**Product**
A hand-cranked meat grinder for the household, used on a kitchen table.

**Who needs it and why**
Home cooks who mince a kilogram or two at a time, without a power socket, and want to wash and stow the grinder easily.

**Goals**
- Takes boneless meat in 25 mm cubes.
- Delivers 0.5 kg a minute at 65 turns of the crank a minute.
- Tough meat needs 10 N m at the cutters. The hand should push with no more than 80 N.
- Supplied for medium mince: holes of 6 to 8 mm.
- Knife and plate as supplied can lose 0.8 mm in all by regrinding.

**Table and dish**
- Fixes to wooden or lacquered tables 10 to 28 mm thick, without marking them.
- The underside may be flat for only 40 mm in from the edge.
- Stays put at full hand force.
- A dish 40 mm high stands on the table under the outlet.

**Must fit**
- Trade size 5 plates: 53 mm across, 9 mm centre hole, 3 to 5 mm thick, edge notch 5 mm wide with its floor 22.5 mm from the centre.

**Size and mass**
- With the crank off, stows within 250 × 140 × 100 mm.
- At most 0.75 kg.

**Care and safety**
- Everything that needs washing after use comes off without tools.
- Withstands meat juice, hot water and detergent; washed by hand.
- Surfaces that touch meat are suitable for food contact.

**Volume and maker**
- 50,000 a year.
- The maker is a metal housewares foundry.
- It stocks only its usual casting alloys; any other must be ordered and proved first.
- Assembly is by hand, with small bench presses.

**Design reasoning**

**What the hand does to the table**

At 80 N, 10 N m needs a crank of at least 125 mm before friction. At full thrust the bush's drag adds an estimated 2.4 N m, so 140 mm, which gives 80 × 0.14 = 11.2 N m, would fall 1.2 N m short. I take 160 mm, for 80 × 0.16 = 12.8 N m.

The harder case is rocking. For the 40 mm dish I put the barrel's axis 82 mm above the table. With the grip at the top, a sideways push acts 242 mm up: 80 × 0.242 = 19.4 N m. With the grip at the side, the push is vertical and lies about 100 mm behind the fixing.

**Clamp or suction, gears or none**

A suction foot would suit any table thickness. Within the 100 mm stowing width, half a vacuum under a round foot holds about 390 N, or 19.6 N m about the rim. That barely exceeds 19.4 N m, and wood leaks. A screw clamp wins.

A 2:1 reduction would allow a 78 mm crank, but at 65 turns a minute it would halve the output. The crank drives the auger directly.

Hopper, barrel, neck and clamp frame could be bolted together. The joint would carry the rocking moment and trap juice, so they are one casting.

**Holding on to the edge**

Two feet stand on the table and reach 35.5 mm to each side. An M8 screw pushes up midway between them. I assume that fingers give 1.6 N m at its wire loop, or about 1200 N. Against sideways rocking that holds 1200 × 0.0355 = 42.6 N m. Fore and aft the feet are only about 16.5 mm long: 1200 × 0.0082 = 9.8 N m, against 80 × 0.11 = 8.8 N m. That is the thinner margin.

The frame's back is a web 6 mm thick between two flanges. Its centroid lies 27 mm from the screw, so it bends under 32.5 N m. With its second moment of 6800 mm⁴ and the direct pull, the inner face sees 49 MPa. The inside corners are worse, at an estimated 143 MPa.

The thread's lead angle of about 3° locks it. A steel washer spreads the thrust over a nylon pad 35 mm across. The washer's dished middle also lands on the frame first when the clamp is run fully open. TPE trays cover the feet.

**Packing loose cubes**

The hopper narrows to about 36 × 44 mm above the auger, which passes a 25 mm cube. The left-hand flight has pitches of 32.5, 21 and 18.5 mm toward the knife, which packs the meat. A last pitch of 17.5 mm would pack it harder, but deliver only about 480 g a minute. Six ribs, 2 mm high, keep it from circling with the auger. The flight clears them by 0.5 mm.

An acetal bush carries the journal and takes the auger's thrust. At 1000 N its face sees about 2.7 MPa. In front, a stud in the auger runs in the plate's centre hole.

**Keeping knife and plate together**

A key in the mouth holds the plate by its notch. The knife has a square hole of 9.6 mm on a stud of 9.2 mm, so it can tilt until it lies flat. The ring nut presses plate, knife, auger and bush against the rear wall in one line.

The plate's recess is 1 mm deeper than the plate's working position, so the nut still presses on the knife after regrinding. The 60 mm thread has a coarse 4 mm pitch and comes off in under three turns.

**A crank that comes off by hand**

A parallel square needs clearance and would knock at every reversal. The auger's tail is therefore a tapered square, 14.5 mm across flats with 8° flanks, and the crank seats on it without play. The one bought part, a stainless M6 × 16 wing screw, draws it on. Its wings stand 11 mm out behind the hub.

The torsion in the tail is 12,800 / (0.208 × 14.5³) = 20 MPa. The beech grip turns on a steel pin.

**Materials and processes at 50,000 a year**

- **Body, ring nut and crank** are pressure die cast in A380, a stock alloy. The body parts in the plane of the clamp frame, with slides for bore, hopper, arch and boss. This asks for even walls, draft, and ribs that run along the pull. The mouth's thread is cast; the bush's seat is reamed and the clamp thread tapped.
- **Auger** is too solid for pressure casting, so it is gravity cast in A356 and turned where it runs. Whether the maker stocks A356 is still to be asked; if not, it must be ordered and proved first.
- **Knife and plate** are 420 stainless, hardened to about 53 and 50 HRC and ground. The knife is investment cast. The plate is blanked and drilled, as its webs go down to 2.1 mm in 4 mm of steel. Its rim is chamfered by 0.3 mm, as hands wash it.
- **Stud and grip pin** are cold headed, the stud in 420 and the pin in C10C.
- **Clamp screw** is C10C wire, with a rolled thread and a bent loop.
- **Washer** is stamped from S355.
- **Bush, pressure pad, foot pads and pusher** are injection moulded.
- **Grip** is turned from dowel and lacquered.

**Order of assembly**

The clamp screw goes up through its boss, and the washer is staked into a groove on its tip, over a forked anvil so that the casting takes no load. The pressure pad snaps over the washer, and the foot pads over the feet with the clamp run open. The bush is pressed in from inside the barrel, and the stud into the auger. The pin goes through the grip into the crank and is peened.

Auger, knife, plate and ring nut then go in from the front, and the crank and its screw from behind.

**Check against the brief**

- **25 mm cubes:** they pass the throat of about 36 × 44 mm; how well the flight draws them in is to be tested.
- **0.5 kg a minute:** not shown; to be tested. The last turn holds an estimated 14.8 cm³; half full at 65 turns it gives 14.8 × 0.5 × 65 × 1.05 = 505 g. Half full is a guess, so a kilogram of meat must be timed through the auger, and the last pitch lengthened if it falls short.
- **80 N for 10 N m:** not yet certain; to be tested. At full thrust and a friction of 0.2 the bush's drag is 1000 × 0.2 × 0.012 = 2.4 N m, so the hand needs 12.4 / 0.16 = 78 N. Only 0.4 N m is left, and the side load on the journal takes some of that, so the bush's drag must be measured under thrust. If the total passes 12.8 N m, the crank must be longer.
- **Holes:** met, 6.8 mm.
- **Regrinding:** met at nominal sizes, 1 mm with the supplied plate. The length tolerances of body, bush, auger and knife may take only 0.2 mm of it, and have yet to be added up. A 3 mm spare leaves only 0.5 mm before the nut meets the mouth.
- **Table thickness:** met, about 2 to 32 mm. Worktops of 38 mm do not fit.
- **Flat underside:** met; the pad needs 36 mm. A deep apron behind it would crowd the fingers at the loop.
- **Staying put, no marks:** to be tested.
- **Dish:** met, 45 mm clear under the ring nut.
- **Size 5 plates:** met from 3 to 5 mm thick. Plates with an 8 mm centre hole do not go on the 8.9 mm stud.
- **Stowing:** met, 219 × 122 × 89 mm with the clamp wound up and the pusher in the hopper.
- **Mass:** met by estimate, about 0.64 kg with the pusher; to be weighed.
- **Tool-free washing:** met; ring nut, plate, knife, crank and auger come off by hand.
- **Juice, water and detergent:** to be tested.
- **Food contact:** missed. A380 has too much copper. Body and ring nut must change to a low-copper alloy such as EN AC-43400 before sale, once it is proved.

That alloy's proof stress is about 140 MPa, against 160 for A380, so the clamp's inside corners would just reach yield at finger tightness. No lever may go through the loop. The frame's inner flange must be thickened toward the outer one round these corners, by an amount still to be worked out, at some cost in mass.

In a jam, at an estimated 290 N on the grip, a crank arm 16 mm wide at the hub would take a set, so it is 19 mm wide there. Bending by the hub is then 290 × 137 / 353 = 113 MPa, or about 132 with the twist. Near the grip the twist alone gives about 150, against 160 for A380, which is a thin margin on an estimated load, so the arm must be made thicker or wider there. In the same jam the auger's tail sees 290 × 160 / 634 = 73 MPa in torsion, so the temper of its A356 must be chosen to bear that. The staked washer should be pulled to 1400 N on first samples. With the clamp fully open, the pressure pad clears the frame's inside corner by under 0.1 mm, so sideways play can make it brush there; the pad's underside must be cut back further. Small moulding and finishing risks remain: the foot pad's tool shut-offs have only 1° of slope, the plate's notch keeps its sharp edges, and the bush's seat has no chamfer. They need more slope, broken edges and a lead-in. The hopper's rim is only 32 mm above the flight, so fingers can reach it. A loose polypropylene pusher therefore goes in the box. It is a closed cup 34 mm across that reaches 22 mm into the hopper; its collar, 66 mm across and 2 mm thick, lands on the rim and stops it 10 mm short of the flight. With the pusher out, the flight is still in reach, so a taller hopper or a guard has to be settled.

**Still to be drawn**

- The model below lacks the thicker flange, the new alloy, the pusher, the stronger crank arm, a finger guard or taller hopper, and the corrections to pads, plate and bush seat.
- All of them hold up its release.

design.py (build123d, millimetres) builds the pieces and their assembly, and ends with product, the parts list, where each made piece names the folder of its shop programs. Its other words: bodies: what moves as one, the first standing still; joins: how the copies of a body hold; joints: a tree, each at 0 in the pose drawn; holds_by: the pair that keeps a setting, or hand, or load; stops: copies that meet at the end of a range; order: each copy with the way it comes from, and how far; show: about six seconds of the product at work; stands: false if it is held, hung or bolted down; mounted: what a wall, door or bench holds; set: formed after fitting; comes_out: pulls right out; yearly: how many are made in a year; spec: the ratings, loads, sizes and flows of such a product; lead: screwed in along its way.

FILE: design.py
"""Hand-cranked meat grinder, size 5, with a table clamp."""
from functools import cache
from itertools import accumulate
from math import cos, radians, sin, tan

from build123d import *


# Places along the barrel count from the front of the plate, heights from the barrel's axis.
AXIS_HEIGHT = 170
DRAFT, BLEND, PLAY = 1.5, 0.8, 0.1

# Plate: the standard size 5, 53 across with a 9 bore
PLATE_D, PLATE_BORE = 53, 9
PLATE_T, THIN_PLATE_T = 4, 3  # its own thickness, and that of the thinnest spare
HOLE_D = 6.8
HOLE_CIRCLES = [(10.6, 6, 30), (18.7, 12, 15)]  # radius, holes, first angle from the notch
NOTCH_W, NOTCH_R = 5, 22.5

# Knife and its stud
KNIFE_D, KNIFE_T, KNIFE_HUB_D, BLADES = 44.5, 6, 17, 4
EDGE_OFFSET, EDGE_ANGLE = 2.5, 55
BLADE_ROOT, BLADE_TIP = (8, 5.5), (4.5, 3)  # width and thickness
SQUARE, SQUARE_ROUND, SQUARE_PLAY = 9.2, 12, 0.4  # the knife floats on its square and lies flat on the plate
SHANK_D, SHANK_L, KNURL_FIT = 8, 16, 0.08  # the knurl's crests stand 0.25 over the hole and cut their own splines; it is drawn smooth

# Barrel
WEAR = 1  # travel left to the plate for wear of the cutters
THREAD_D, THREAD_PITCH, THREAD_DEPTH = 60, 4, 1.5  # coarse trapezoid thread for the ring nut, cast on the mouth
THREAD_CREST, THREAD_FLANK, THREAD_PLAY = 1, 30, 0.5  # play on the diameter
PILOT_D, PILOT_L, THREAD_END, FLARE_END = 56.8, 1, 13, 19  # a plain pilot leads the ring nut on
RECESS_D, CHAMBER_D, KEY_W, KEY_R = 53.3, 47, 4.6, 23  # takes a notched 53 plate; the key stays clear of the knife
BARREL_R, BARREL_TAPER, BARREL_END = 21.7, 1.2, 93
WALL, BACK_WALL_X, BOSS_BORE = 2.7, 89, 22
BOSS_D, BOSS_END = 29, 104.5
RIBS, RIB_H, RIB_W = 6, 2, (2.5, 4)  # they run up to the knife; width there and at the back
BADGE_X, BADGE_D, BADGE_H = 35.5, 18.5, 0.7
FIN_DEPTH = 17.5

# Hopper: height, half length and half width of its oval
HOPPER_X = 69.5
HOPPER = [(0, 19.5, 19.5), (9, 20.5, 22.5), (18, 21, 25), (27, 22, 28), (36, 24, 33), (46, 28.5, 43)]
THROAT = [(0, 16, 13), (9, 17.5, 18), (18, 18, 22), (27, 19.5, 25), (36, 21, 29.5), (48, 28, 43)]  # inside
RIM, RIM_Z, RIM_T = (29.5, 44.5), 47.5, 2.6

# Clamp frame: the paths are (x, z) along the middle of its flanges
CLAMP_X = 58.5
WEB_T = 6
FLANGE_T, NECK_X = 3, 54.5
INNER_W, INNER_R = 17, 8.5
INNER_PATH = [(CLAMP_X + 4, -58.5), (78.3, -58.5), (78.3, -123.5), (CLAMP_X + 4, -123.5)]
OUTER_W, OUTER_RADII = 10, [14, 14, 20, 30]
OUTER_PATH = [(82, -19.5), (73.3, -28), (73.3, -42), (95, -63.5), (95, -136), (CLAMP_X + 4, -136)]
CROSS_RIB = [(12.5, -15), (11, -28), (12.5, -41), (20, -48.5), (28, -57), (32.5, -66), (34.5, -78)]  # (y, z) along its edge
CROSS_RIB_SECTIONS = [(-2.2, 0.1), (-1, 1), (1, 1), (4.3, 0.65), (4.8, 0.1)]  # x from the clamp's axis, and share of the width
ARCH_R, ARCH_T, ARCH_L, ARCH_Z = 19.5, 2.5, 17.4, -75
FOOT_REACH = 35.5
FOOT_T, SOLE_Z = 3.4, -80
LUG_D, LUG_TOP, LUG_H = 19, -122, 16
LUG_LEAD_D, LUG_LEAD = 9, 4

# Auger and bush
PITCHES, FLIGHT_GAP = (18.5, 21, 32.5), 0.5  # three left-hand turns, the shortest at the knife
CORE_R, CORE_W, TIP_STOCK, NOSE_L = 7, 8.5, 1, 2
COLLAR_X, JOURNAL_D, JOURNAL_PLAY = 87, 18, 0.3
JOURNAL_TAPER = 0.6  # the journal is turned to the draft of the bush's bore, so that it bears along the whole boss
TAIL_FLATS, TAIL_L, TAIL_TAPER, TAIL_CORNER = 14.5, 8.5, 8, 2.6  # the crank seats on the flanks of this square, which is steep enough to let go again
DRAW, RUN_OUT = 1.5, 3  # how much further the crank can be drawn on, and the ramp from the flats to the journal
SCREW_D, SCREW_L, SCREW_TAP, SCREW_DRILL, SCREW_HOLE = 6, 16, 15.5, 5, 19  # M6 crank screw
BUSH_FLANGE_D, BUSH_END, BUSH_FIT, BUSH_RELIEF = 30, 108, 0.1, 0.3

# Ring nut
RING_D, RING_FRONT, RING_BACK, RING_OPENING = 73, -3.5, 13, 49
RING_FACE = [(26, RING_FRONT), (31, -1.3), (37, 4)]  # (r, z) along its crown
LOBES, SCALLOP_R, SCALLOP_DEPTH, RING_ANGLE = 10, 11, 3.7, 7
RELIEF_D, RELIEF_W, RING_LEAD = 60.8, 3.5, 1.6

# Crank and grip
CRANK_R, CRANK_ANGLE = 160, 24
HUB_X, HUB_D, HUB_L = 110, 24.5, 13.5
HUB_RECESS_D, HUB_RECESS, HUB_HOLE, SOCKET_CORNER = 12.6, 1, 6.6, 2.2
WING_SPAN, WING_H, WING_T, WING_BOSS_D = 26, 12, 2.5, 11  # head of the crank screw
ARM_Z, ARM_T, ARM_W = 8, 7, (19, 12)
CHANNEL, CHANNEL_W, CHANNEL_DEPTH = (23, 144), 6.5, 1.2
BALL_D, BALL_L = 15.5, 11
GRIP_L, GRIP_COLLAR_D, GRIP_COLLAR_L = 71, 18, 7.5
GRIP_SHAPE = [(8, 8.5), (7.6, 16), (9.3, 31), (7.8, 69.5)]  # (r, z): neck and belly
GRIP_BORE, GRIP_PLAY, PIN_D, PIN_TAIL_D, PIN_SUNK = 8, 1, 7.5, 6, 7
PIN_SEAT_D = 7.45  # the knurled shank is pressed into this; its crests are drawn smooth
PIN_HEAD_D, PIN_HEAD_H = 13, 3
PEEN_D, PEEN_H, PEEN_HOLLOW = 7.2, 1.8, 4

# Clamp screw, M8, and pads
CLAMP_D, CLAMP_PITCH = 8, 1.25
WIRE_D = 7.14  # 9/32 inch wire, the pitch diameter that M8-6g is rolled on
LOOP_R, LOOP_END = 7.2, 24.3  # its tightest bend and its last leg
SHOULDER_Z, THREAD_L, STEM_L = -92.5, 43, 46
LOOP_H, LOOP_LEAN, LOOP_CLOSE, LOOP_ANGLE = 27.5, 34, 130, -12
SPIGOT_D, SPIGOT_L = 5, 4.3
GROOVE_D, GROOVE_Z, GROOVE_W = 3.6, 1, 1.8  # round the spigot, for the washer's lip
STAKE_D, STAKE_DEPTH, LIP_D, LIP_T = 7, 0.5, 4.1, (1.2, 0.7)  # a ring punch closes the washer's hole to a lip, so thick at root and tip
WASHER_D, WASHER_T, WASHER_HOLE = 25, 3, 5.3
DISH_D, DISH = 12, 1.5  # the washer's sunk middle lands on the lug before the pad meets the frame
PAD_D, PAD_RINGS, PAD_TOP, PAD_RIM, PAD_ROUND = 35, (22, 15), 6.5, 4.5, 1.2
PAD_SKIRT, PAD_BEAD, PAD_RECESS = 0.9, 0.4, 0.5
PAD_WALL, PAD_GROOVE = 1.6, 1.2  # a groove from below cores the rim and lets the skirt spring
SHOE_WALL, SHOE_H = 2, 6.5
SHOE_FLOOR, SHOE_PLAY = 2, 0.1
HOOK_Y, HOOK_L, HOOK_BARB = 25, 5, 0.5
CLAMP_DOWN, CLAMP_UP = SHOULDER_Z - LUG_TOP, 1  # travel: it takes tables from 2 to 32 thick

ON_BASE = (Align.CENTER, Align.CENTER, Align.MIN)
RISE = tan(radians(DRAFT))
MOUTH_X = PLATE_T - THIN_PLATE_T + WEAR / 2  # the ring nut reaches the thinnest plate before it meets the mouth
NOSE_X = PLATE_T + KNIFE_T
FLIGHT_START = NOSE_X + NOSE_L
FLIGHT_END = FLIGHT_START + sum(PITCHES)
TAIL_END = HUB_X + TAIL_L
BALL_BACK = HUB_X + ARM_Z + BALL_L / 2
PIN_L, PIN_TAIL_R = GRIP_L + GRIP_PLAY, (PIN_TAIL_D - PLAY) / 2
DRILL_CONE = tan(radians(31))
FLANK = tan(radians(THREAD_FLANK))
RING_BORE = THREAD_D - 2 * THREAD_DEPTH + THREAD_PLAY


def barrel_r(x):
    return BARREL_R - (x - FLARE_END) * tan(radians(BARREL_TAPER))


def sole_z(y):
    return SOLE_Z + (y - ARCH_R + ARCH_T) * tan(radians(1))


def flight_r(x):
    return barrel_r(x) - WALL - RIB_H - FLIGHT_GAP


JOURNAL_R, JOURNAL_END = (JOURNAL_D - JOURNAL_PLAY) / 2, HUB_X - DRAW - RUN_OUT
JOURNAL_RISE = (BOSS_END - COLLAR_X) * tan(radians(JOURNAL_TAPER))
COLLAR_FRONT = [(0, FLIGHT_END - 2), (flight_r(FLIGHT_END) + TIP_STOCK + 0.2, FLIGHT_END - 0.3)]
AUGER_OUTLINE = [(flight_r(NOSE_X), NOSE_X), (flight_r(COLLAR_X), COLLAR_X - 0.5), (flight_r(COLLAR_X) - 0.5, COLLAR_X), (JOURNAL_R + JOURNAL_RISE, COLLAR_X),
                 (JOURNAL_R, BOSS_END), (JOURNAL_R, TAIL_END - 1.5), (JOURNAL_R - 1.5, TAIL_END)]


def turned(points, axis=Axis.Z):
    """A solid of revolution from (r, z) points, or from (x, r) points about X."""
    with BuildPart(mode=Mode.PRIVATE) as part:
        with BuildSketch(Plane.XZ):
            Polygon(*points, align=None)
        revolve(axis=axis)
    return part.part


def thread_groove(root_r, width, depth, start):
    """Turns of a right-hand groove about Z, so wide at its root; it opens outward, or inward if the depth is negative."""
    mouth = width / 2 + abs(depth) * FLANK
    with BuildPart(mode=Mode.PRIVATE) as turn:
        with BuildSketch(Plane.XZ), Locations((root_r, start)):
            Polygon((0, -width / 2), (depth, -mouth), (depth, mouth), (0, width / 2), align=None)
        sweep(path=Edge.make_helix(THREAD_PITCH, THREAD_PITCH, root_r, center=(0, 0, start)), is_frenet=True)
    return [Pos(0, 0, k * THREAD_PITCH) * turn.part for k in range(THREAD_END // THREAD_PITCH + 1)]


def funnel(rows):
    with BuildPart(mode=Mode.PRIVATE) as part:
        for z, length, width in rows:
            with BuildSketch(Plane.XY.offset(z)), Locations((HOPPER_X, 0)):
                Ellipse(length, width)
        loft()
    return part.part


def flange(path, width):
    """A bead along an edge of the frame, drafted both ways from the parting."""
    with BuildPart(mode=Mode.PRIVATE) as part:
        with BuildSketch(Plane.XZ):
            with BuildLine():
                add(path)
                offset(amount=FLANGE_T / 2)
            make_face()
        extrude(amount=width / 2, both=True, taper=DRAFT)
        fillet(part.edges().group_by(Axis.Y)[0] + part.edges().group_by(Axis.Y)[-1], FLANGE_T / 3)
    return part.part


def c_frame():
    """A web between two flanges, and a fin under the rear boss."""
    top, crown = OUTER_PATH[0][1], ARCH_Z + ARCH_R
    with BuildLine(mode=Mode.PRIVATE) as inner:
        FilletPolyline(*INNER_PATH, radius=INNER_R)
    with BuildLine(mode=Mode.PRIVATE) as outer:
        FilletPolyline(*OUTER_PATH, radius=OUTER_RADII)
    flanges = [flange(inner.line, INNER_W), flange(outer.line, OUTER_W)]
    with BuildPart(mode=Mode.PRIVATE) as frame:
        Box(3 * BOSS_END, WEB_T, 2 * AXIS_HEIGHT)
        add(flanges)
        fillet(frame.edges(Select.NEW), BLEND)
        with BuildSketch(Plane.XZ):
            with BuildLine():
                add([inner.line, outer.line])
                Line(INNER_PATH[-1], OUTER_PATH[-1])
                toe = TangentArc((NECK_X, crown + 6), (NECK_X - 4, crown - 1), tangent=(0, -1))
                Line(INNER_PATH[0], toe @ 1)
                Line(toe @ 0, (NECK_X, top - 6))
                TangentArc((NECK_X, top - 6), (NECK_X - 4, top), tangent=(0, 1))
                Line((NECK_X - 4, top), OUTER_PATH[0])
            make_face()
            with Locations((BARREL_END - 3, -FIN_DEPTH)):
                Rectangle(BOSS_END - BARREL_END + 1.5, FIN_DEPTH - BOSS_D / 2 + 1, align=Align.MIN)
        extrude(amount=WEB_T / 2 + BLEND + 0.2, both=True, taper=2 * DRAFT, mode=Mode.INTERSECT)
        add(flanges)
    return frame.part


@cache
def foot_plan():
    """Arch and feet from above, about the clamp's axis."""
    toe_r = ARCH_L / 2 - 0.7
    with BuildSketch(mode=Mode.PRIVATE) as plan:
        with BuildLine():
            toe = CenterArc((0, FOOT_REACH - toe_r), toe_r, DRAFT, 180 - 2 * DRAFT)
            Polyline(toe @ 1, (-ARCH_L / 2, 0), (ARCH_L / 2, 0), toe @ 0)
        make_face()
        mirror(about=Plane.XZ)
    return plan.sketch


@cache
def bore_room():
    """Plate recess with its key, knife chamber and ribbed bore."""
    floor, back_r = PLATE_T + WEAR, barrel_r(BACK_WALL_X) - WALL
    with BuildPart(mode=Mode.PRIVATE) as room:
        add(turned([(NOSE_X, 0), (NOSE_X, barrel_r(NOSE_X) - WALL), (BACK_WALL_X - 1, back_r), (BACK_WALL_X, back_r - 1), (BACK_WALL_X, 0)], Axis.X))
        add(turned([(0, 0), (0, RECESS_D / 2 + floor * RISE), (floor, RECESS_D / 2), (floor, CHAMBER_D / 2), (NOSE_X + 0.5, CHAMBER_D / 2 - 0.2), (FLARE_END, flight_r(FLARE_END) - 1), (FLARE_END, 0)], Axis.X))
        with BuildPart(mode=Mode.PRIVATE) as rib:
            for x, width in zip((NOSE_X, BACK_WALL_X + 1), RIB_W):
                crest = flight_r(x) + FLIGHT_GAP
                with BuildSketch(Plane.YZ.offset(x)):
                    Polygon((crest, -width / 2), (crest + 7, -width / 2 - 1.5), (crest + 7, width / 2 + 1.5), (crest, width / 2), align=None)
            loft()
        add([rib.part.rotate(Axis.X, 360 * k / RIBS) for k in range(RIBS)], mode=Mode.SUBTRACT)
        with BuildSketch(Plane.YZ.offset(FLARE_END - 4)), Locations((0, -KEY_R - 5)):
            SlotOverall(10, KEY_W + 0.6, rotation=90)
        extrude(amount=-FLARE_END, taper=DRAFT, mode=Mode.SUBTRACT)
    return room.part


@cache
def arch_room():
    """The tunnel under the arch, which widens to the front."""
    with BuildPart(mode=Mode.PRIVATE) as room:
        with BuildSketch(Plane.YZ.offset(CLAMP_X + ARCH_L / 2 + 0.3)), Locations((0, ARCH_Z)):
            Circle(ARCH_R - ARCH_T)
            Rectangle(2 * ARCH_R, ARCH_R, align=(Align.CENTER, Align.MAX), mode=Mode.SUBTRACT)
            Rectangle(2 * (ARCH_R - ARCH_T), ARCH_Z - SOLE_Z + 1, align=(Align.CENTER, Align.MAX))
        extrude(amount=-ARCH_L - 2, taper=-DRAFT)
    return room.part


@cache
def body_outside():
    """The body before its hollows are taken out."""
    with BuildPart(mode=Mode.PRIVATE) as body:
        # barrel with threaded mouth and rear boss
        add(turned([(MOUTH_X, 0), (MOUTH_X, PILOT_D / 2), (MOUTH_X + PILOT_L, PILOT_D / 2), (MOUTH_X + PILOT_L + THREAD_DEPTH, THREAD_D / 2), (THREAD_END, THREAD_D / 2), (THREAD_END + 1.5, THREAD_D / 2 - 3),
                    (FLARE_END, BARREL_R), (BARREL_END - 0.8, barrel_r(BARREL_END)), (BARREL_END, BOSS_D / 2), (BOSS_END - 0.8, BOSS_D / 2 - 0.2), (BOSS_END, BOSS_BORE / 2 - 1), (BOSS_END, 0)], Axis.X))
        for x, r in ((FLARE_END, 3), (BARREL_END - 0.8, 2.5), (BARREL_END, 1), (BOSS_END - 0.8, 1)):
            fillet([e for e in body.edges().filter_by(GeomType.CIRCLE) if abs(e.arc_center.X - x) < 0.01], r)
        # hopper and its rim
        add(funnel(HOPPER))
        fillet(body.edges(Select.NEW), 2)
        with BuildPart(mode=Mode.PRIVATE) as rim:
            with BuildSketch(Plane.XY.offset(RIM_Z)), Locations((HOPPER_X, 0)):
                Ellipse(*RIM)
            extrude(amount=-RIM_T)
            fillet(rim.edges().filter_by(GeomType.ELLIPSE), RIM_T / 2 - 0.2)
        add(rim.part)
        fillet(body.edges(Select.NEW), 1)
        # plain round pad
        with BuildPart(mode=Mode.PRIVATE) as badge:
            with BuildSketch(Plane.XZ.offset(BARREL_R - 4)), Locations((BADGE_X, 0)):
                Circle(BADGE_D / 2 + 0.3)
            extrude(amount=6, taper=5)
            add(turned([(0, 0), (0, barrel_r(0) + BADGE_H), (BARREL_END, barrel_r(BARREL_END) + BADGE_H), (BARREL_END, 0)], Axis.X), mode=Mode.INTERSECT)
        add(badge.part)
        fillet(body.edges(Select.NEW), 0.5)
        add(c_frame())
        # arch and feet
        with BuildPart(mode=Mode.PRIVATE) as arch:
            with BuildSketch(Plane.YZ):
                with BuildLine():
                    crown = CenterArc((0, ARCH_Z), ARCH_R, 90, -90)
                    Polyline(crown @ 1, (ARCH_R, SOLE_Z + FOOT_T), (FOOT_REACH + 1, SOLE_Z + FOOT_T - 0.4), (FOOT_REACH + 1, sole_z(FOOT_REACH + 1)), (0, sole_z(0)), crown @ 0)
                make_face()
                mirror(about=Plane.YZ)
            extrude(amount=2 * CLAMP_X)
            with BuildSketch(), Locations((CLAMP_X, 0)):
                add(foot_plan())
            extrude(amount=SOLE_Z - 2, mode=Mode.INTERSECT)
        add(arch.part)
        # cross rib from the barrel to both feet, which thickens toward the web
        with BuildPart(mode=Mode.PRIVATE) as rib:
            for x, spread in CROSS_RIB_SECTIONS:
                with BuildSketch(Plane.YZ.offset(CLAMP_X + x)):
                    with BuildLine():
                        neck = Spline([(y * spread, z) for y, z in CROSS_RIB])
                        other = mirror(neck, about=Plane.YZ).edge()
                        Line(neck @ 0, other @ 0)
                        Line(neck @ 1, other @ 1)
                    make_face()
            loft(ruled=True)
        add(rib.part)
        fillet(body.edges(Select.NEW), BLEND)
        # lug of the clamp screw
        with BuildPart(mode=Mode.PRIVATE) as lug:
            with Locations((CLAMP_X, 0, LUG_TOP - LUG_H)):
                Cylinder(LUG_D / 2, LUG_H + 1, align=ON_BASE)
            fillet(lug.edges().group_by(Axis.Z)[0], 1)
            with BuildSketch(Plane.XZ), Locations((CLAMP_X, LUG_TOP - LUG_H)):
                Rectangle(2 * LUG_D, 2 * LUG_H)
            extrude(amount=LUG_D, both=True, taper=DRAFT, mode=Mode.INTERSECT)
        add(lug.part)
        # thread of the mouth
        root_w = THREAD_PITCH - THREAD_CREST - 2 * THREAD_DEPTH * FLANK
        for turn in thread_groove(THREAD_D / 2 - THREAD_DEPTH, root_w, THREAD_DEPTH + 0.3, 0):
            add(Rot(0, 90, 0) * Rot(0, 0, -RING_ANGLE) * turn, mode=Mode.SUBTRACT)
    return body.part


def make_body():
    with BuildPart() as body:
        add(body_outside())
        add([bore_room(), funnel(THROAT), arch_room()], mode=Mode.SUBTRACT)
        with Locations(Plane.YZ.offset(BACK_WALL_X - 1)):
            Cylinder(BOSS_BORE / 2, BOSS_END, align=ON_BASE, mode=Mode.SUBTRACT)
        with Locations((CLAMP_X, 0, LUG_TOP - LUG_H)):
            Cylinder(CLAMP_D / 2, LUG_H + 1, align=ON_BASE, mode=Mode.SUBTRACT)
            Cone(LUG_LEAD_D / 2 + 0.2, LUG_LEAD_D / 2, LUG_LEAD, align=ON_BASE, mode=Mode.SUBTRACT)
    return body.part


def flight_section(z):
    """An oval that stands off the axis: wound round it, it makes a flight that two die halves can leave."""
    tip = flight_r(z) + TIP_STOCK
    with BuildSketch(Plane.XY.offset(z), mode=Mode.PRIVATE) as oval, Locations(((tip - CORE_R) / 2, 0)):
        Ellipse((tip + CORE_R) / 2, CORE_W)
    return oval.sketch.face()


@cache
def flight():
    """Left-hand turns, behind a blunt end that presses the meat to the knife."""
    ends = [*accumulate(PITCHES, initial=FLIGHT_START)]
    sections = [flight_section(z) for z in ends]
    with BuildPart(mode=Mode.PRIVATE) as screw:
        extrude(sections[0], -NOSE_L - 2)
        for k, pitch in enumerate(PITCHES):
            guide = Wire([Edge.make_helix(pitch, pitch, CORE_R, center=(0, 0, ends[k]), lefthand=True)])
            sweep(sections[k:k + 2], Edge.make_line((0, 0, ends[k]), (0, 0, ends[k + 1])), multisection=True, binormal=guide)
    return screw.part


@cache
def tail():
    """The tapered square, cast to size with two corners on the parting, and its ramp to the journal."""
    slope, end = tan(radians(TAIL_TAPER)), TAIL_L + 2
    with BuildPart(mode=Mode.PRIVATE) as square:
        for z, grow in ((-DRAW - RUN_OUT, DRAW * slope + RUN_OUT), (-DRAW, DRAW * slope), (end, -end * slope)):
            with BuildSketch(Plane.XY.offset(HUB_X + z)):
                RectangleRounded(TAIL_FLATS + 2 * grow, TAIL_FLATS + 2 * grow, TAIL_CORNER + grow, rotation=45)
        loft(ruled=True)
    return square.part

def make_auger():
    """Flight, thrust collar, journal and a square tail; bored for the stud and tapped for the crank screw."""
    with BuildPart() as auger:
        add(flight())
        add(turned([*COLLAR_FRONT, (COLLAR_FRONT[1][0], JOURNAL_END), (0, JOURNAL_END)]))
        add(tail())
        add(turned([(0, NOSE_X), *AUGER_OUTLINE, (0, TAIL_END)]), mode=Mode.INTERSECT)
        add(turned([(0, NOSE_X), (SHANK_D / 2 + 0.5, NOSE_X), (SHANK_D / 2, NOSE_X + 0.85), (SHANK_D / 2, NOSE_X + SHANK_L + 2), (0, NOSE_X + SHANK_L + 3.4)]), mode=Mode.SUBTRACT)
        tapped, drilled = TAIL_END - SCREW_TAP, TAIL_END - SCREW_HOLE
        add(turned([(0, TAIL_END), (SCREW_D / 2, TAIL_END), (SCREW_D / 2, tapped), (SCREW_DRILL / 2, tapped), (SCREW_DRILL / 2, drilled), (0, drilled - 0.9)]), mode=Mode.SUBTRACT)
    return auger.part

def make_knife_stud():
    """Pilot for the plate, square for the knife and knurled shank; only its tip is seen."""
    pilot, shank, end = (PLATE_BORE - PLAY) / 2, (SHANK_D + KNURL_FIT) / 2, NOSE_X + SHANK_L
    with BuildPart() as stud:
        add(turned([(0, 0), (pilot - 0.6, 0), (pilot, 0.6), (pilot, NOSE_X), (shank, NOSE_X), (shank, end - 1), (shank - 0.4, end), (0, end)]))
        with BuildSketch(Plane.XY.offset(PLATE_T + WEAR)):
            Rectangle(SQUARE, SQUARE)
            Circle(SQUARE_ROUND / 2, mode=Mode.INTERSECT)
        extrude(amount=KNIFE_T - WEAR)
    return stud.part


def make_knife():
    """Four raked blades, ground flat on the side of the plate."""
    with BuildPart() as knife:
        for r, (width, thick) in ((0, BLADE_ROOT), (KNIFE_D / 2 + 0.5, BLADE_TIP)):
            with BuildSketch(Plane.YZ.offset(r)), Locations((-EDGE_OFFSET, 0)):
                Polygon((0, 0), (width, 0), (width - 0.3, thick), (thick / tan(radians(EDGE_ANGLE)), thick), align=None)
        blade = loft(ruled=True, mode=Mode.PRIVATE)
        with PolarLocations(0, BLADES):
            add(blade)
        Cylinder(KNIFE_D / 2, KNIFE_T, align=ON_BASE, mode=Mode.INTERSECT)
        Cylinder(KNIFE_HUB_D / 2, KNIFE_T, align=ON_BASE)
        with BuildSketch():
            RectangleRounded(SQUARE + SQUARE_PLAY, SQUARE + SQUARE_PLAY, 0.8)
        extrude(amount=KNIFE_T, mode=Mode.SUBTRACT)
    return knife.part


@cache
def plate_face():
    with BuildSketch(mode=Mode.PRIVATE) as face:
        Circle(PLATE_D / 2)
        Circle(PLATE_BORE / 2, mode=Mode.SUBTRACT)
        for radius, count, first in HOLE_CIRCLES:
            with PolarLocations(radius, count, first):
                Circle(HOLE_D / 2, mode=Mode.SUBTRACT)
        with Locations((NOTCH_R + 5, 0)):
            SlotOverall(10, NOTCH_W, mode=Mode.SUBTRACT)
    return face.sketch


def make_plate():
    with BuildPart() as plate:
        extrude(plate_face(), PLATE_T)
        chamfer(plate.edges().filter_by(GeomType.CIRCLE).group_by(SortBy.RADIUS)[-1], 0.3)  # the rim only: the holes stay sharp
    return plate.part


@cache
def ring_outside():
    with BuildPart(mode=Mode.PRIVATE) as ring:
        with BuildSketch(Plane.XY.offset(RING_BACK)) as lobes:
            Circle(RING_D / 2)
            with PolarLocations(RING_D / 2 - SCALLOP_DEPTH + SCALLOP_R, LOBES, 180 / LOBES):
                Circle(SCALLOP_R, mode=Mode.SUBTRACT)
            fillet(lobes.vertices(), 2.5)
        extrude(amount=RING_FRONT - RING_BACK, taper=1)
        with BuildSketch(Plane.XZ):
            with BuildLine():
                crown = ThreePointArc(*RING_FACE)
                Polyline(crown @ 1, (RING_FACE[-1][0], RING_BACK), (0, RING_BACK), (0, RING_FRONT), crown @ 0)
            make_face()
        revolve(axis=Axis.Z, mode=Mode.INTERSECT)
        fillet(ring.edges().filter_by_position(Axis.Z, RING_FRONT + 1, RING_FACE[-1][1]).filter_by(lambda e: e.bounding_box().min.Z > RING_FRONT + 1), 1.2)
        fillet(ring.edges().group_by(Axis.Z)[-1], BLEND)
    return ring.part


RING_MOUTH = [(0, RING_FRONT), (RING_OPENING / 2 + 1.2, RING_FRONT), (RING_OPENING / 2 + 0.4, RING_FRONT + 0.8), (RING_OPENING / 2, 0)]
RING_GROOVE_Z = (THREAD_PITCH - THREAD_PLAY * FLANK) / 2  # pulled up, its thread bears on the rear flanks of the body's


def make_ring_nut():
    """Its flat shoulder presses the plate; behind it lie a relief and the thread."""
    bore, relief_end, start = RING_BORE / 2, PILOT_L + RELIEF_W, PILOT_L + RELIEF_W / 2
    with BuildPart() as ring:
        add(ring_outside())
        add(turned([*RING_MOUTH, (bore, 0), (bore, PILOT_L), (RELIEF_D / 2, PILOT_L), (RELIEF_D / 2, relief_end), (bore, relief_end),
                    (bore, RING_BACK - RING_LEAD), (bore + RING_LEAD, RING_BACK), (0, RING_BACK)]), mode=Mode.SUBTRACT)
        for turn in thread_groove((THREAD_D + THREAD_PLAY) / 2, THREAD_CREST, -THREAD_DEPTH - 0.3, start):
            add(turn.rotate(Axis.Z, 360 * (start - RING_GROOVE_Z) / THREAD_PITCH), mode=Mode.SUBTRACT)
    return ring.part


def make_bush():
    """A plain sleeve, pressed into the boss; its flange takes the thrust, and its bore is relieved where it stands out."""
    flange_t, held, length = BACK_WALL_X - COLLAR_X, BOSS_END - COLLAR_X, BUSH_END - COLLAR_X
    seat, bore = (BOSS_BORE + BUSH_FIT) / 2, JOURNAL_D / 2
    with BuildPart() as bush:
        add(turned([(bore + JOURNAL_RISE, 0), (BUSH_FLANGE_D / 2, 0), (BUSH_FLANGE_D / 2, flange_t - 0.1), (seat, flange_t), (seat, held), (seat - BUSH_RELIEF, length), (bore + BUSH_RELIEF, length), (bore, held)]))
        chamfer(bush.edges().group_by(Axis.Z)[0].sort_by(SortBy.RADIUS)[0], 0.6)
    return bush.part


@cache
def crank_casting():
    with BuildPart(mode=Mode.PRIVATE) as crank:
        # arm, which thickens toward the hub
        with BuildSketch(Plane.XY.offset(ARM_Z)):
            Polygon((0, -ARM_W[0] / 2), (CRANK_R, -ARM_W[1] / 2), (CRANK_R, ARM_W[1] / 2), (0, ARM_W[0] / 2), align=None)
        extrude(amount=ARM_Z, both=True, taper=2 * DRAFT)
        with BuildSketch(Plane.XZ):
            with BuildLine():
                flare = TangentArc((CHANNEL[0], ARM_Z - ARM_T / 2), (HUB_D / 4, 0.8), tangent=(-1, 0))
                Polyline(flare @ 1, (HUB_D / 4, ARM_Z + ARM_T / 2), (CRANK_R - 1, ARM_Z + ARM_T / 2), (CRANK_R - 1, ARM_Z - ARM_T / 2), flare @ 0)
            make_face()
        extrude(amount=HUB_D, both=True, mode=Mode.INTERSECT)
        fillet([e for e in crank.edges() if e.length > 2 * ARM_T + 3 and abs(e.center().Z - ARM_Z) > 1 and abs(e.center().Y) > 1], 1.8)
        with BuildSketch(Plane.XY.offset(ARM_Z - ARM_T / 2)):
            SlotCenterPoint((sum(CHANNEL) / 2, 0), (CHANNEL[1] - CHANNEL_W / 2, 0), CHANNEL_W)
        extrude(amount=CHANNEL_DEPTH, taper=30, mode=Mode.SUBTRACT)
        fillet(crank.edges(Select.LAST).group_by(Axis.Z)[-1], 1.5)
        # hub and ball
        with BuildPart(mode=Mode.PRIVATE) as hub:
            add(turned([(0, 0), (HUB_D / 2 - ARM_Z * RISE, 0), (HUB_D / 2, ARM_Z), (HUB_D / 2 - (HUB_L - ARM_Z) * RISE, HUB_L), (0, HUB_L)]))
            fillet(hub.edges().group_by(Axis.Z)[0] + hub.edges().group_by(Axis.Z)[-1], 0.8)
        add(hub.part)
        with BuildPart(mode=Mode.PRIVATE) as ball, Locations((CRANK_R, 0, ARM_Z)):
            Sphere(BALL_D / 2)
            Box(BALL_D + 1, BALL_D + 1, BALL_L, mode=Mode.INTERSECT)
        add(ball.part)
        fillet(crank.edges(Select.NEW), BLEND)
        # tapered square socket, and the seat of the screw
        floor, seat = TAIL_L + DRAW, HUB_L - HUB_RECESS
        with BuildSketch():
            RectangleRounded(TAIL_FLATS, TAIL_FLATS, SOCKET_CORNER, rotation=45)
        extrude(amount=floor, taper=TAIL_TAPER, mode=Mode.SUBTRACT)
        add(turned([(0, floor), (HUB_HOLE / 2, floor), (HUB_HOLE / 2 + 0.1, seat), (HUB_RECESS_D / 2, seat), (HUB_RECESS_D / 2 + 0.2, HUB_L), (0, HUB_L)]), mode=Mode.SUBTRACT)
    return crank.part


def make_crank():
    with BuildPart() as crank:
        add(crank_casting())
        floor, wide = ARM_Z + BALL_L / 2 - PIN_SUNK, PIN_SEAT_D / 2
        with Locations((CRANK_R, 0)):
            Hole(PIN_TAIL_D / 2)
            add(turned([(0, floor - wide * DRILL_CONE), (wide, floor), (wide, HUB_L + 1), (0, HUB_L + 1)]), mode=Mode.SUBTRACT)
    return crank.part


def make_crank_screw():
    """Wing screw M6 x 16 of the light pattern, so that the crank comes off by hand for washing."""
    shank, boss, tip = SCREW_D / 2, WING_BOSS_D / 2, WING_SPAN / 2
    with BuildPart() as screw:
        with BuildSketch(Plane.YZ) as wings:
            Polygon((0, 2), (boss, 2), (tip, WING_H / 3), (tip, WING_H), (boss, WING_H), (boss / 2, WING_H / 3), (0, WING_H / 3), align=None)
            mirror(about=Plane.YZ)
            fillet(wings.vertices().filter_by(lambda v: abs(v.X) > boss + 1 or v.Y > WING_H - 1), 3.5)
        extrude(amount=WING_T / 2, both=True)
        add(turned([(0, -SCREW_L), (shank - 0.6, -SCREW_L), (shank, 0.6 - SCREW_L), (shank, 0), (boss, 0), (boss - 1.5, WING_H / 2 - 1), (0, WING_H / 2 - 1)]))
    return screw.part


@cache
def grip_line():
    """The turned outline from the crank's end to the tip, as (r, z)."""
    collar = GRIP_COLLAR_D / 2
    with BuildLine(mode=Mode.PRIVATE) as line:
        Polyline((collar, 0), (collar, GRIP_COLLAR_L), GRIP_SHAPE[0])
        neck = ThreePointArc(*GRIP_SHAPE[:3])
        belly = TangentArc(GRIP_SHAPE[2], GRIP_SHAPE[3], tangent=neck % 1)
        Line(belly @ 1, (GRIP_SHAPE[3][0] - 1.2, GRIP_L))
    return line.line


def make_grip():
    with BuildPart() as grip:
        with BuildSketch(Plane.XZ):
            with BuildLine():
                add(grip_line())
                Polyline((GRIP_COLLAR_D / 2, 0), (GRIP_BORE / 2, 0), (GRIP_BORE / 2, GRIP_L), (GRIP_SHAPE[3][0] - 1.2, GRIP_L))
            make_face()
        revolve(axis=Axis.Z)
    return grip.part


PIN_SHOULDER = [(r, -PIN_SUNK - (PIN_SEAT_D / 2 - r) * DRILL_CONE) for r in (PIN_TAIL_R, PIN_D / 2)]


def make_grip_pin():
    """Its knurled shank is pressed into the crank's ball as far as a cone; its hollow tail is peened over."""
    tip = -BALL_L - PEEN_H
    with BuildPart() as pin:
        with BuildSketch(Plane.XZ):
            with BuildLine():
                Polyline((0, PIN_L + PIN_HEAD_H), (0, -BALL_L + 0.5), (PEEN_HOLLOW / 2 - 0.5, -BALL_L), (PEEN_HOLLOW / 2 + 0.4, tip), (PEEN_D / 2 - 0.4, tip), (PEEN_D / 2, tip + 0.4), (PEEN_D / 2, -BALL_L),
                         (PIN_TAIL_R, -BALL_L), *PIN_SHOULDER, (PIN_D / 2, PIN_L), (PIN_HEAD_D / 2, PIN_L), (PIN_HEAD_D / 2, PIN_L + 1))
                TangentArc((0, PIN_L + PIN_HEAD_H), (PIN_HEAD_D / 2, PIN_L + 1), tangent=(1, 0))
            make_face()
        revolve(axis=Axis.Z)
    return pin.part


def loop_corners():
    """The corners of the clamp screw's middle line, as (x, z) from its shoulder."""
    half, foot, back = LOOP_H * tan(radians(LOOP_LEAN)), -STEM_L - LOOP_H, radians(LOOP_CLOSE)
    return [(0, 0), (0, -STEM_L), (-half, foot), (half, foot), (half + LOOP_END * cos(back), foot + LOOP_END * sin(back))]


def make_clamp_screw():
    with BuildPart() as screw:
        with BuildLine(Plane.XZ):
            FilletPolyline(*loop_corners(), radius=LOOP_R)
        with BuildSketch():
            Circle(WIRE_D / 2)
        sweep()
        chamfer(screw.faces().filter_by(GeomType.PLANE).sort_by(Axis.Z)[0].edges(), 0.5)
        # thread, and the grooved spigot that the pad swivels on
        add(turned([(0, -THREAD_L), (CLAMP_D / 2, -THREAD_L), (CLAMP_D / 2, 0), (SPIGOT_D / 2, 0), (SPIGOT_D / 2, SPIGOT_L - 0.3), (SPIGOT_D / 2 - 0.3, SPIGOT_L), (0, SPIGOT_L)]))
        add(turned([(GROOVE_D / 2, GROOVE_Z), (SPIGOT_D, GROOVE_Z), (SPIGOT_D, GROOVE_Z + GROOVE_W), (GROOVE_D / 2, GROOVE_Z + GROOVE_W)]), mode=Mode.SUBTRACT)
    return screw.part


@cache
def washer_blank():
    underside = [(0, 0), (DISH_D / 2, 0), (DISH_D / 2 + DISH, DISH), (WASHER_D / 2, DISH)]
    with BuildPart(mode=Mode.PRIVATE) as blank:
        add(turned([*underside, *[(r, z + WASHER_T) for r, z in reversed(underside)]]))
        Hole(WASHER_HOLE / 2)
    return blank.part


def make_pad_washer():
    """Spreads the thrust of the clamp screw over the pad and stops the open clamp; staked loosely into the spigot's groove."""
    hole, top = WASHER_HOLE / 2, WASHER_T - STAKE_DEPTH
    with BuildPart() as washer:
        add(washer_blank())
        with Locations((0, 0, top)):
            Cylinder(STAKE_D / 2, STAKE_DEPTH, align=ON_BASE, mode=Mode.SUBTRACT)
        add(turned([(hole, top), (LIP_D / 2, top), (LIP_D / 2, top - LIP_T[1]), (hole, top - LIP_T[0])]))
    return washer.part


def make_pressure_pad():
    """A cap with two rings in its flat top; its bead snaps under the washer and its underside slopes to clear the frame."""
    seat, hollow = WASHER_D / 2 + PLAY, WASHER_T + PAD_RECESS
    with BuildPart() as pad:
        add(turned([(0, hollow), (DISH_D / 2, hollow), (DISH_D / 2 + DISH, WASHER_T), (seat, WASHER_T), (seat, 0), (WASHER_D / 2 - PAD_BEAD, -0.3),
                    (seat, -PAD_SKIRT), (seat + 0.8, -PAD_SKIRT), (PAD_D / 2, PAD_TOP - PAD_RIM), (PAD_D / 2 - 0.2, PAD_TOP), (0, PAD_TOP)]))
        fillet(pad.edges().filter_by(GeomType.CIRCLE).sort_by(SortBy.RADIUS)[-2:], PAD_ROUND)
        root, rim = seat + PAD_WALL, seat + PAD_WALL + PAD_GROOVE
        add(turned([(seat + 0.8, -PAD_SKIRT), (root, WASHER_T), (rim, WASHER_T), (rim + 0.3, -PAD_SKIRT)]), mode=Mode.SUBTRACT)
        with Locations((0, 0, PAD_TOP + 0.6)):
            for ring in PAD_RINGS:
                Torus(ring / 2, 0.8, mode=Mode.SUBTRACT)
    return pad.part


@cache
def shoe_plan(grow):
    """The outline of one foot, grown all round."""
    with BuildSketch(mode=Mode.PRIVATE) as plan:
        add(foot_plan())
        split(bisect_by=Plane.XZ.offset(ARCH_T - ARCH_R), keep=Keep.BOTTOM)
        offset(amount=grow)
    return plan.sketch


SHOE_SEAT = Plane((0, 0, sole_z(0) - SOLE_Z + SHOE_FLOOR), x_dir=(1, 0, 0), z_dir=(0, -sin(radians(1)), cos(radians(1))))
HOOK_X, HOOK_Z = ARCH_L / 2 - HOOK_Y * RISE, SHOE_FLOOR + FOOT_T


def shoe_windows():
    """The openings under the two hooks."""
    with BuildPart(mode=Mode.PRIVATE) as windows:
        with BuildSketch(Plane.XY.offset(-1)), GridLocations(2 * HOOK_X - 0.8, 0, 2, 1), Locations((0, HOOK_Y)):
            Rectangle(1.8, HOOK_L + 0.6)
        extrude(amount=HOOK_Z + 1, taper=1)
    return windows.part


def make_foot_pad():
    """A non-slip tray that snaps over a foot from below."""
    with BuildPart() as shoe:
        with BuildSketch(Plane.XY.offset(SHOE_H)):
            add(shoe_plan(SHOE_PLAY + SHOE_WALL))
        extrude(amount=-SHOE_H, taper=DRAFT)
        fillet(shoe.edges().group_by(Axis.Z)[0] + shoe.edges().group_by(Axis.Z)[-1], 0.6)
        with BuildSketch(SHOE_SEAT):
            add(shoe_plan(SHOE_PLAY))
        extrude(amount=SHOE_H, taper=-2, mode=Mode.SUBTRACT)
        with BuildSketch(Plane.XZ.offset(-HOOK_Y)):
            Polygon((HOOK_X - HOOK_BARB, HOOK_Z), (HOOK_X + 1, HOOK_Z), (HOOK_X + 1, SHOE_H), (HOOK_X + 0.1, SHOE_H), (HOOK_X - HOOK_BARB, HOOK_Z + 0.3), align=None)
            mirror(about=Plane.YZ)
        extrude(amount=HOOK_L / 2, both=True)
        add(shoe_windows(), mode=Mode.SUBTRACT)
    return shoe.part


if __name__ == "__main__":
    barrel = Pos(0, 0, AXIS_HEIGHT)
    head = barrel * Rot(0, 90, 0)
    rotor = head * Rot(0, 0, -CRANK_ANGLE)
    handle = rotor * Pos(CRANK_R, 0, BALL_BACK)
    clamp = barrel * Pos(CLAMP_X, 0, SHOULDER_Z) * Rot(0, 0, LOOP_ANGLE)
    feet = barrel * Pos(CLAMP_X, 0, SOLE_Z - SHOE_FLOOR)
    foot_pad = make_foot_pad()
    assembly = Compound(children=[
        barrel * make_body(),  # Body-1
        head * Pos(0, 0, COLLAR_X) * make_bush(),  # Bush-1
        rotor * make_auger(),  # Auger-1
        rotor * make_knife_stud(),  # Knife stud-1
        rotor * Pos(0, 0, PLATE_T) * make_knife(),  # Knife-1
        head * make_plate(),  # Plate-1
        head * Rot(0, 0, -RING_ANGLE) * make_ring_nut(),  # Ring nut-1
        rotor * Pos(0, 0, HUB_X) * make_crank(),  # Crank-1
        rotor * Pos(0, 0, HUB_X + HUB_L - HUB_RECESS) * make_crank_screw(),  # Crank screw-1
        handle * Pos(0, 0, GRIP_PLAY / 2) * make_grip(),  # Grip-1
        handle * make_grip_pin(),  # Grip pin-1
        clamp * make_clamp_screw(),  # Clamp screw-1
        clamp * make_pad_washer(),  # Pad washer-1
        clamp * Pos(0, 0, DISH) * make_pressure_pad(),  # Pressure pad-1
        *[feet * Rot(0, 0, side) * foot_pad for side in (0, 180)],  # Foot pad
    ])

GRIP_AT = [BALL_BACK, -CRANK_R * sin(radians(CRANK_ANGLE)), AXIS_HEIGHT - CRANK_R * cos(radians(CRANK_ANGLE))]
CLAMP_AT = [CLAMP_X, 0, AXIS_HEIGHT + SHOULDER_Z]
CLAMP_OPEN, CLAMP_SHUT = -360 * CLAMP_DOWN / CLAMP_PITCH, 360 * CLAMP_UP / CLAMP_PITCH
RING_OFF = -360 * (RING_BACK - MOUTH_X) / THREAD_PITCH

product = {
    "name": "Manual meat grinder, size 5",
    "yearly": 50000,

    "pieces": {
        "Body": {"folder": "body", "material": "aluminium A380", "finish": "polished aluminium", "threads": [
            {"male": False, "d": CLAMP_D, "pitch": CLAMP_PITCH, "from": [CLAMP_X, 0, LUG_TOP], "to": [CLAMP_X, 0, LUG_TOP - LUG_H + LUG_LEAD]}]},
        "Bush": {"folder": "bush", "material": "acetal (POM)", "finish": "black plastic"},
        "Auger": {"folder": "auger", "material": "aluminium A356", "finish": "aluminium"},
        "Knife stud": {"folder": "knife_stud", "material": "stainless steel 420", "finish": "stainless steel"},
        "Knife": {"folder": "knife", "material": "stainless steel 420", "finish": "stainless steel"},
        "Plate": {"folder": "plate", "material": "stainless steel 420", "finish": "dark grey steel"},
        "Ring nut": {"folder": "ring_nut", "material": "aluminium A380", "finish": "polished aluminium"},
        "Crank": {"folder": "crank", "material": "aluminium A380", "finish": "polished aluminium"},
        "Crank screw": {"bought": "wing screw M6x16", "material": "stainless steel 304", "finish": "stainless steel", "threads": [
            {"male": True, "d": SCREW_D, "pitch": 1, "from": [0, 0, 0], "to": [0, 0, -SCREW_L]}]},
        "Grip": {"folder": "grip", "material": "beech", "finish": "#f2b414 paint"},
        "Grip pin": {"folder": "grip_pin", "material": "cold-heading steel C10C", "finish": "zinc steel", "set": True},
        "Clamp screw": {"folder": "clamp_screw", "material": "cold-heading steel C10C", "finish": "zinc steel", "threads": [
            {"male": True, "d": CLAMP_D, "pitch": CLAMP_PITCH, "from": [0, 0, 0], "to": [0, 0, -THREAD_L]}]},
        "Pad washer": {"folder": "pad_washer", "material": "structural steel S355", "finish": "zinc steel", "set": True},
        "Pressure pad": {"folder": "pressure_pad", "material": "PA6", "finish": "white plastic"},
        "Foot pad": {"folder": "foot_pad", "material": "TPE", "finish": "white plastic"},
    },
    "bodies": {
        "frame": ["Body-1", "Bush-1", "Plate-1", "Foot pad-1", "Foot pad-2"],
        "ring": ["Ring nut-1"],
        "rotor": ["Auger-1", "Knife stud-1", "Knife-1", "Crank-1", "Crank screw-1", "Grip pin-1"],
        "grip": ["Grip-1"],
        "screw": ["Clamp screw-1"],
        "pad": ["Pad washer-1", "Pressure pad-1"],
    },
    "joins": [["Bush-1", "Body-1", "press"], ["Knife stud-1", "Auger-1", "press"], ["Grip pin-1", "Crank-1", "press"], ["Grip pin-1", "Crank-1", "stake"],
              ["Pressure pad-1", "Pad washer-1", "snap"], ["Foot pad-1", "Body-1", "snap"], ["Foot pad-2", "Body-1", "snap"]],
    "joints": [
        {"name": "crank", "type": "hinge", "on": "frame", "moves": "rotor", "at": [0, 0, AXIS_HEIGHT], "axis": [-1, 0, 0], "holds_by": ["Knife-1", "Plate-1"]},  # the ring nut presses them together
        {"name": "grip", "type": "hinge", "on": "rotor", "moves": "grip", "at": GRIP_AT, "axis": [1, 0, 0]},
        {"name": "ring", "type": "screw", "on": "frame", "moves": "ring", "at": [0, 0, AXIS_HEIGHT], "axis": [1, 0, 0], "pitch": THREAD_PITCH, "range": [RING_OFF, 0], "comes_out": True},
        {"name": "clamp", "type": "screw", "on": "frame", "moves": "screw", "at": CLAMP_AT, "axis": [0, 0, 1], "pitch": CLAMP_PITCH, "range": [CLAMP_OPEN, CLAMP_SHUT]},
        {"name": "swivel", "type": "hinge", "on": "screw", "moves": "pad", "at": CLAMP_AT, "axis": [0, 0, 1]},
    ],
    "stops": [{"joint": "ring", "at": 0, "between": ["Ring nut-1", "Plate-1"]},
              {"joint": "clamp", "at": CLAMP_OPEN, "between": ["Pad washer-1", "Body-1"]}, {"joint": "clamp", "at": CLAMP_SHUT, "between": ["Clamp screw-1", "Body-1"]}],

    "order": [
        {"put": ["Body-1"]},
        {"put": ["Clamp screw-1"], "from": [0, 0, -1], "travel": 55},
        {"put": ["Pad washer-1"], "path": [[0, 0, 5], [-50, 0, 0]]},  # staked by an offset ring punch, over a forked anvil
        {"put": ["Pressure pad-1"], "path": [[0, 0, 4.2], [-50, 0, 0]]},
        *[{"put": [f"Foot pad-{k}"], "path": [[0, 0, -4.6], [0, way, 0]]} for k, way in ((1, 30), (2, -30))],  # with the clamp run open
        {"put": ["Bush-1"], "from": [-1, 0, 0], "travel": 110},
        {"group": "auger", "steps": [{"put": ["Auger-1"]}, {"put": ["Knife stud-1"], "from": [-1, 0, 0], "travel": 20}]},
        {"put": ["@auger"], "from": [-1, 0, 0], "travel": 120},
        {"put": ["Knife-1"], "from": [-1, 0, 0], "travel": 15},
        {"put": ["Plate-1"], "from": [-1, 0, 0], "travel": 10},
        {"put": ["Ring nut-1"], "from": [-1, 0, 0], "travel": 20, "lead": THREAD_PITCH, "at": [0, 0, AXIS_HEIGHT]},
        {"group": "crank", "steps": [{"put": ["Grip pin-1"]}, {"put": ["Grip-1"], "from": [-1, 0, 0], "travel": 90}, {"put": ["Crank-1"], "from": [-1, 0, 0], "travel": 20}]},
        {"put": ["@crank"], "from": [1, 0, 0], "travel": 15},
        {"put": ["Crank screw-1"], "from": [1, 0, 0], "travel": 20},
    ],
    "show": [{"move": {"clamp": -4320, "swivel": 4320}, "seconds": 1.2}, {"move": {"clamp": -2880, "swivel": 2880}, "seconds": 0.8}, {"move": {"crank": 1440, "grip": 1440}, "seconds": 4, "steady": True}],
    "stands": False,
    "mounted": ["Foot pad-1", "Foot pad-2"],  # the table is gripped between these and the pressure pad
    "spec": {"size": [200, 120, 220], "grams": 630, "loads": [
        {"joint": "crank", "newton_metres": 12.8},
        {"on": "Grip-1", "newtons": 80, "way": [0, -cos(radians(CRANK_ANGLE)), sin(radians(CRANK_ANGLE))]},
        {"on": "Pressure pad-1", "newtons": 1200, "way": [0, 0, -1]},  # 1.6 N m at the loop
        {"on": "Plate-1", "newtons": 1000, "way": [-1, 0, 0]}]},
}
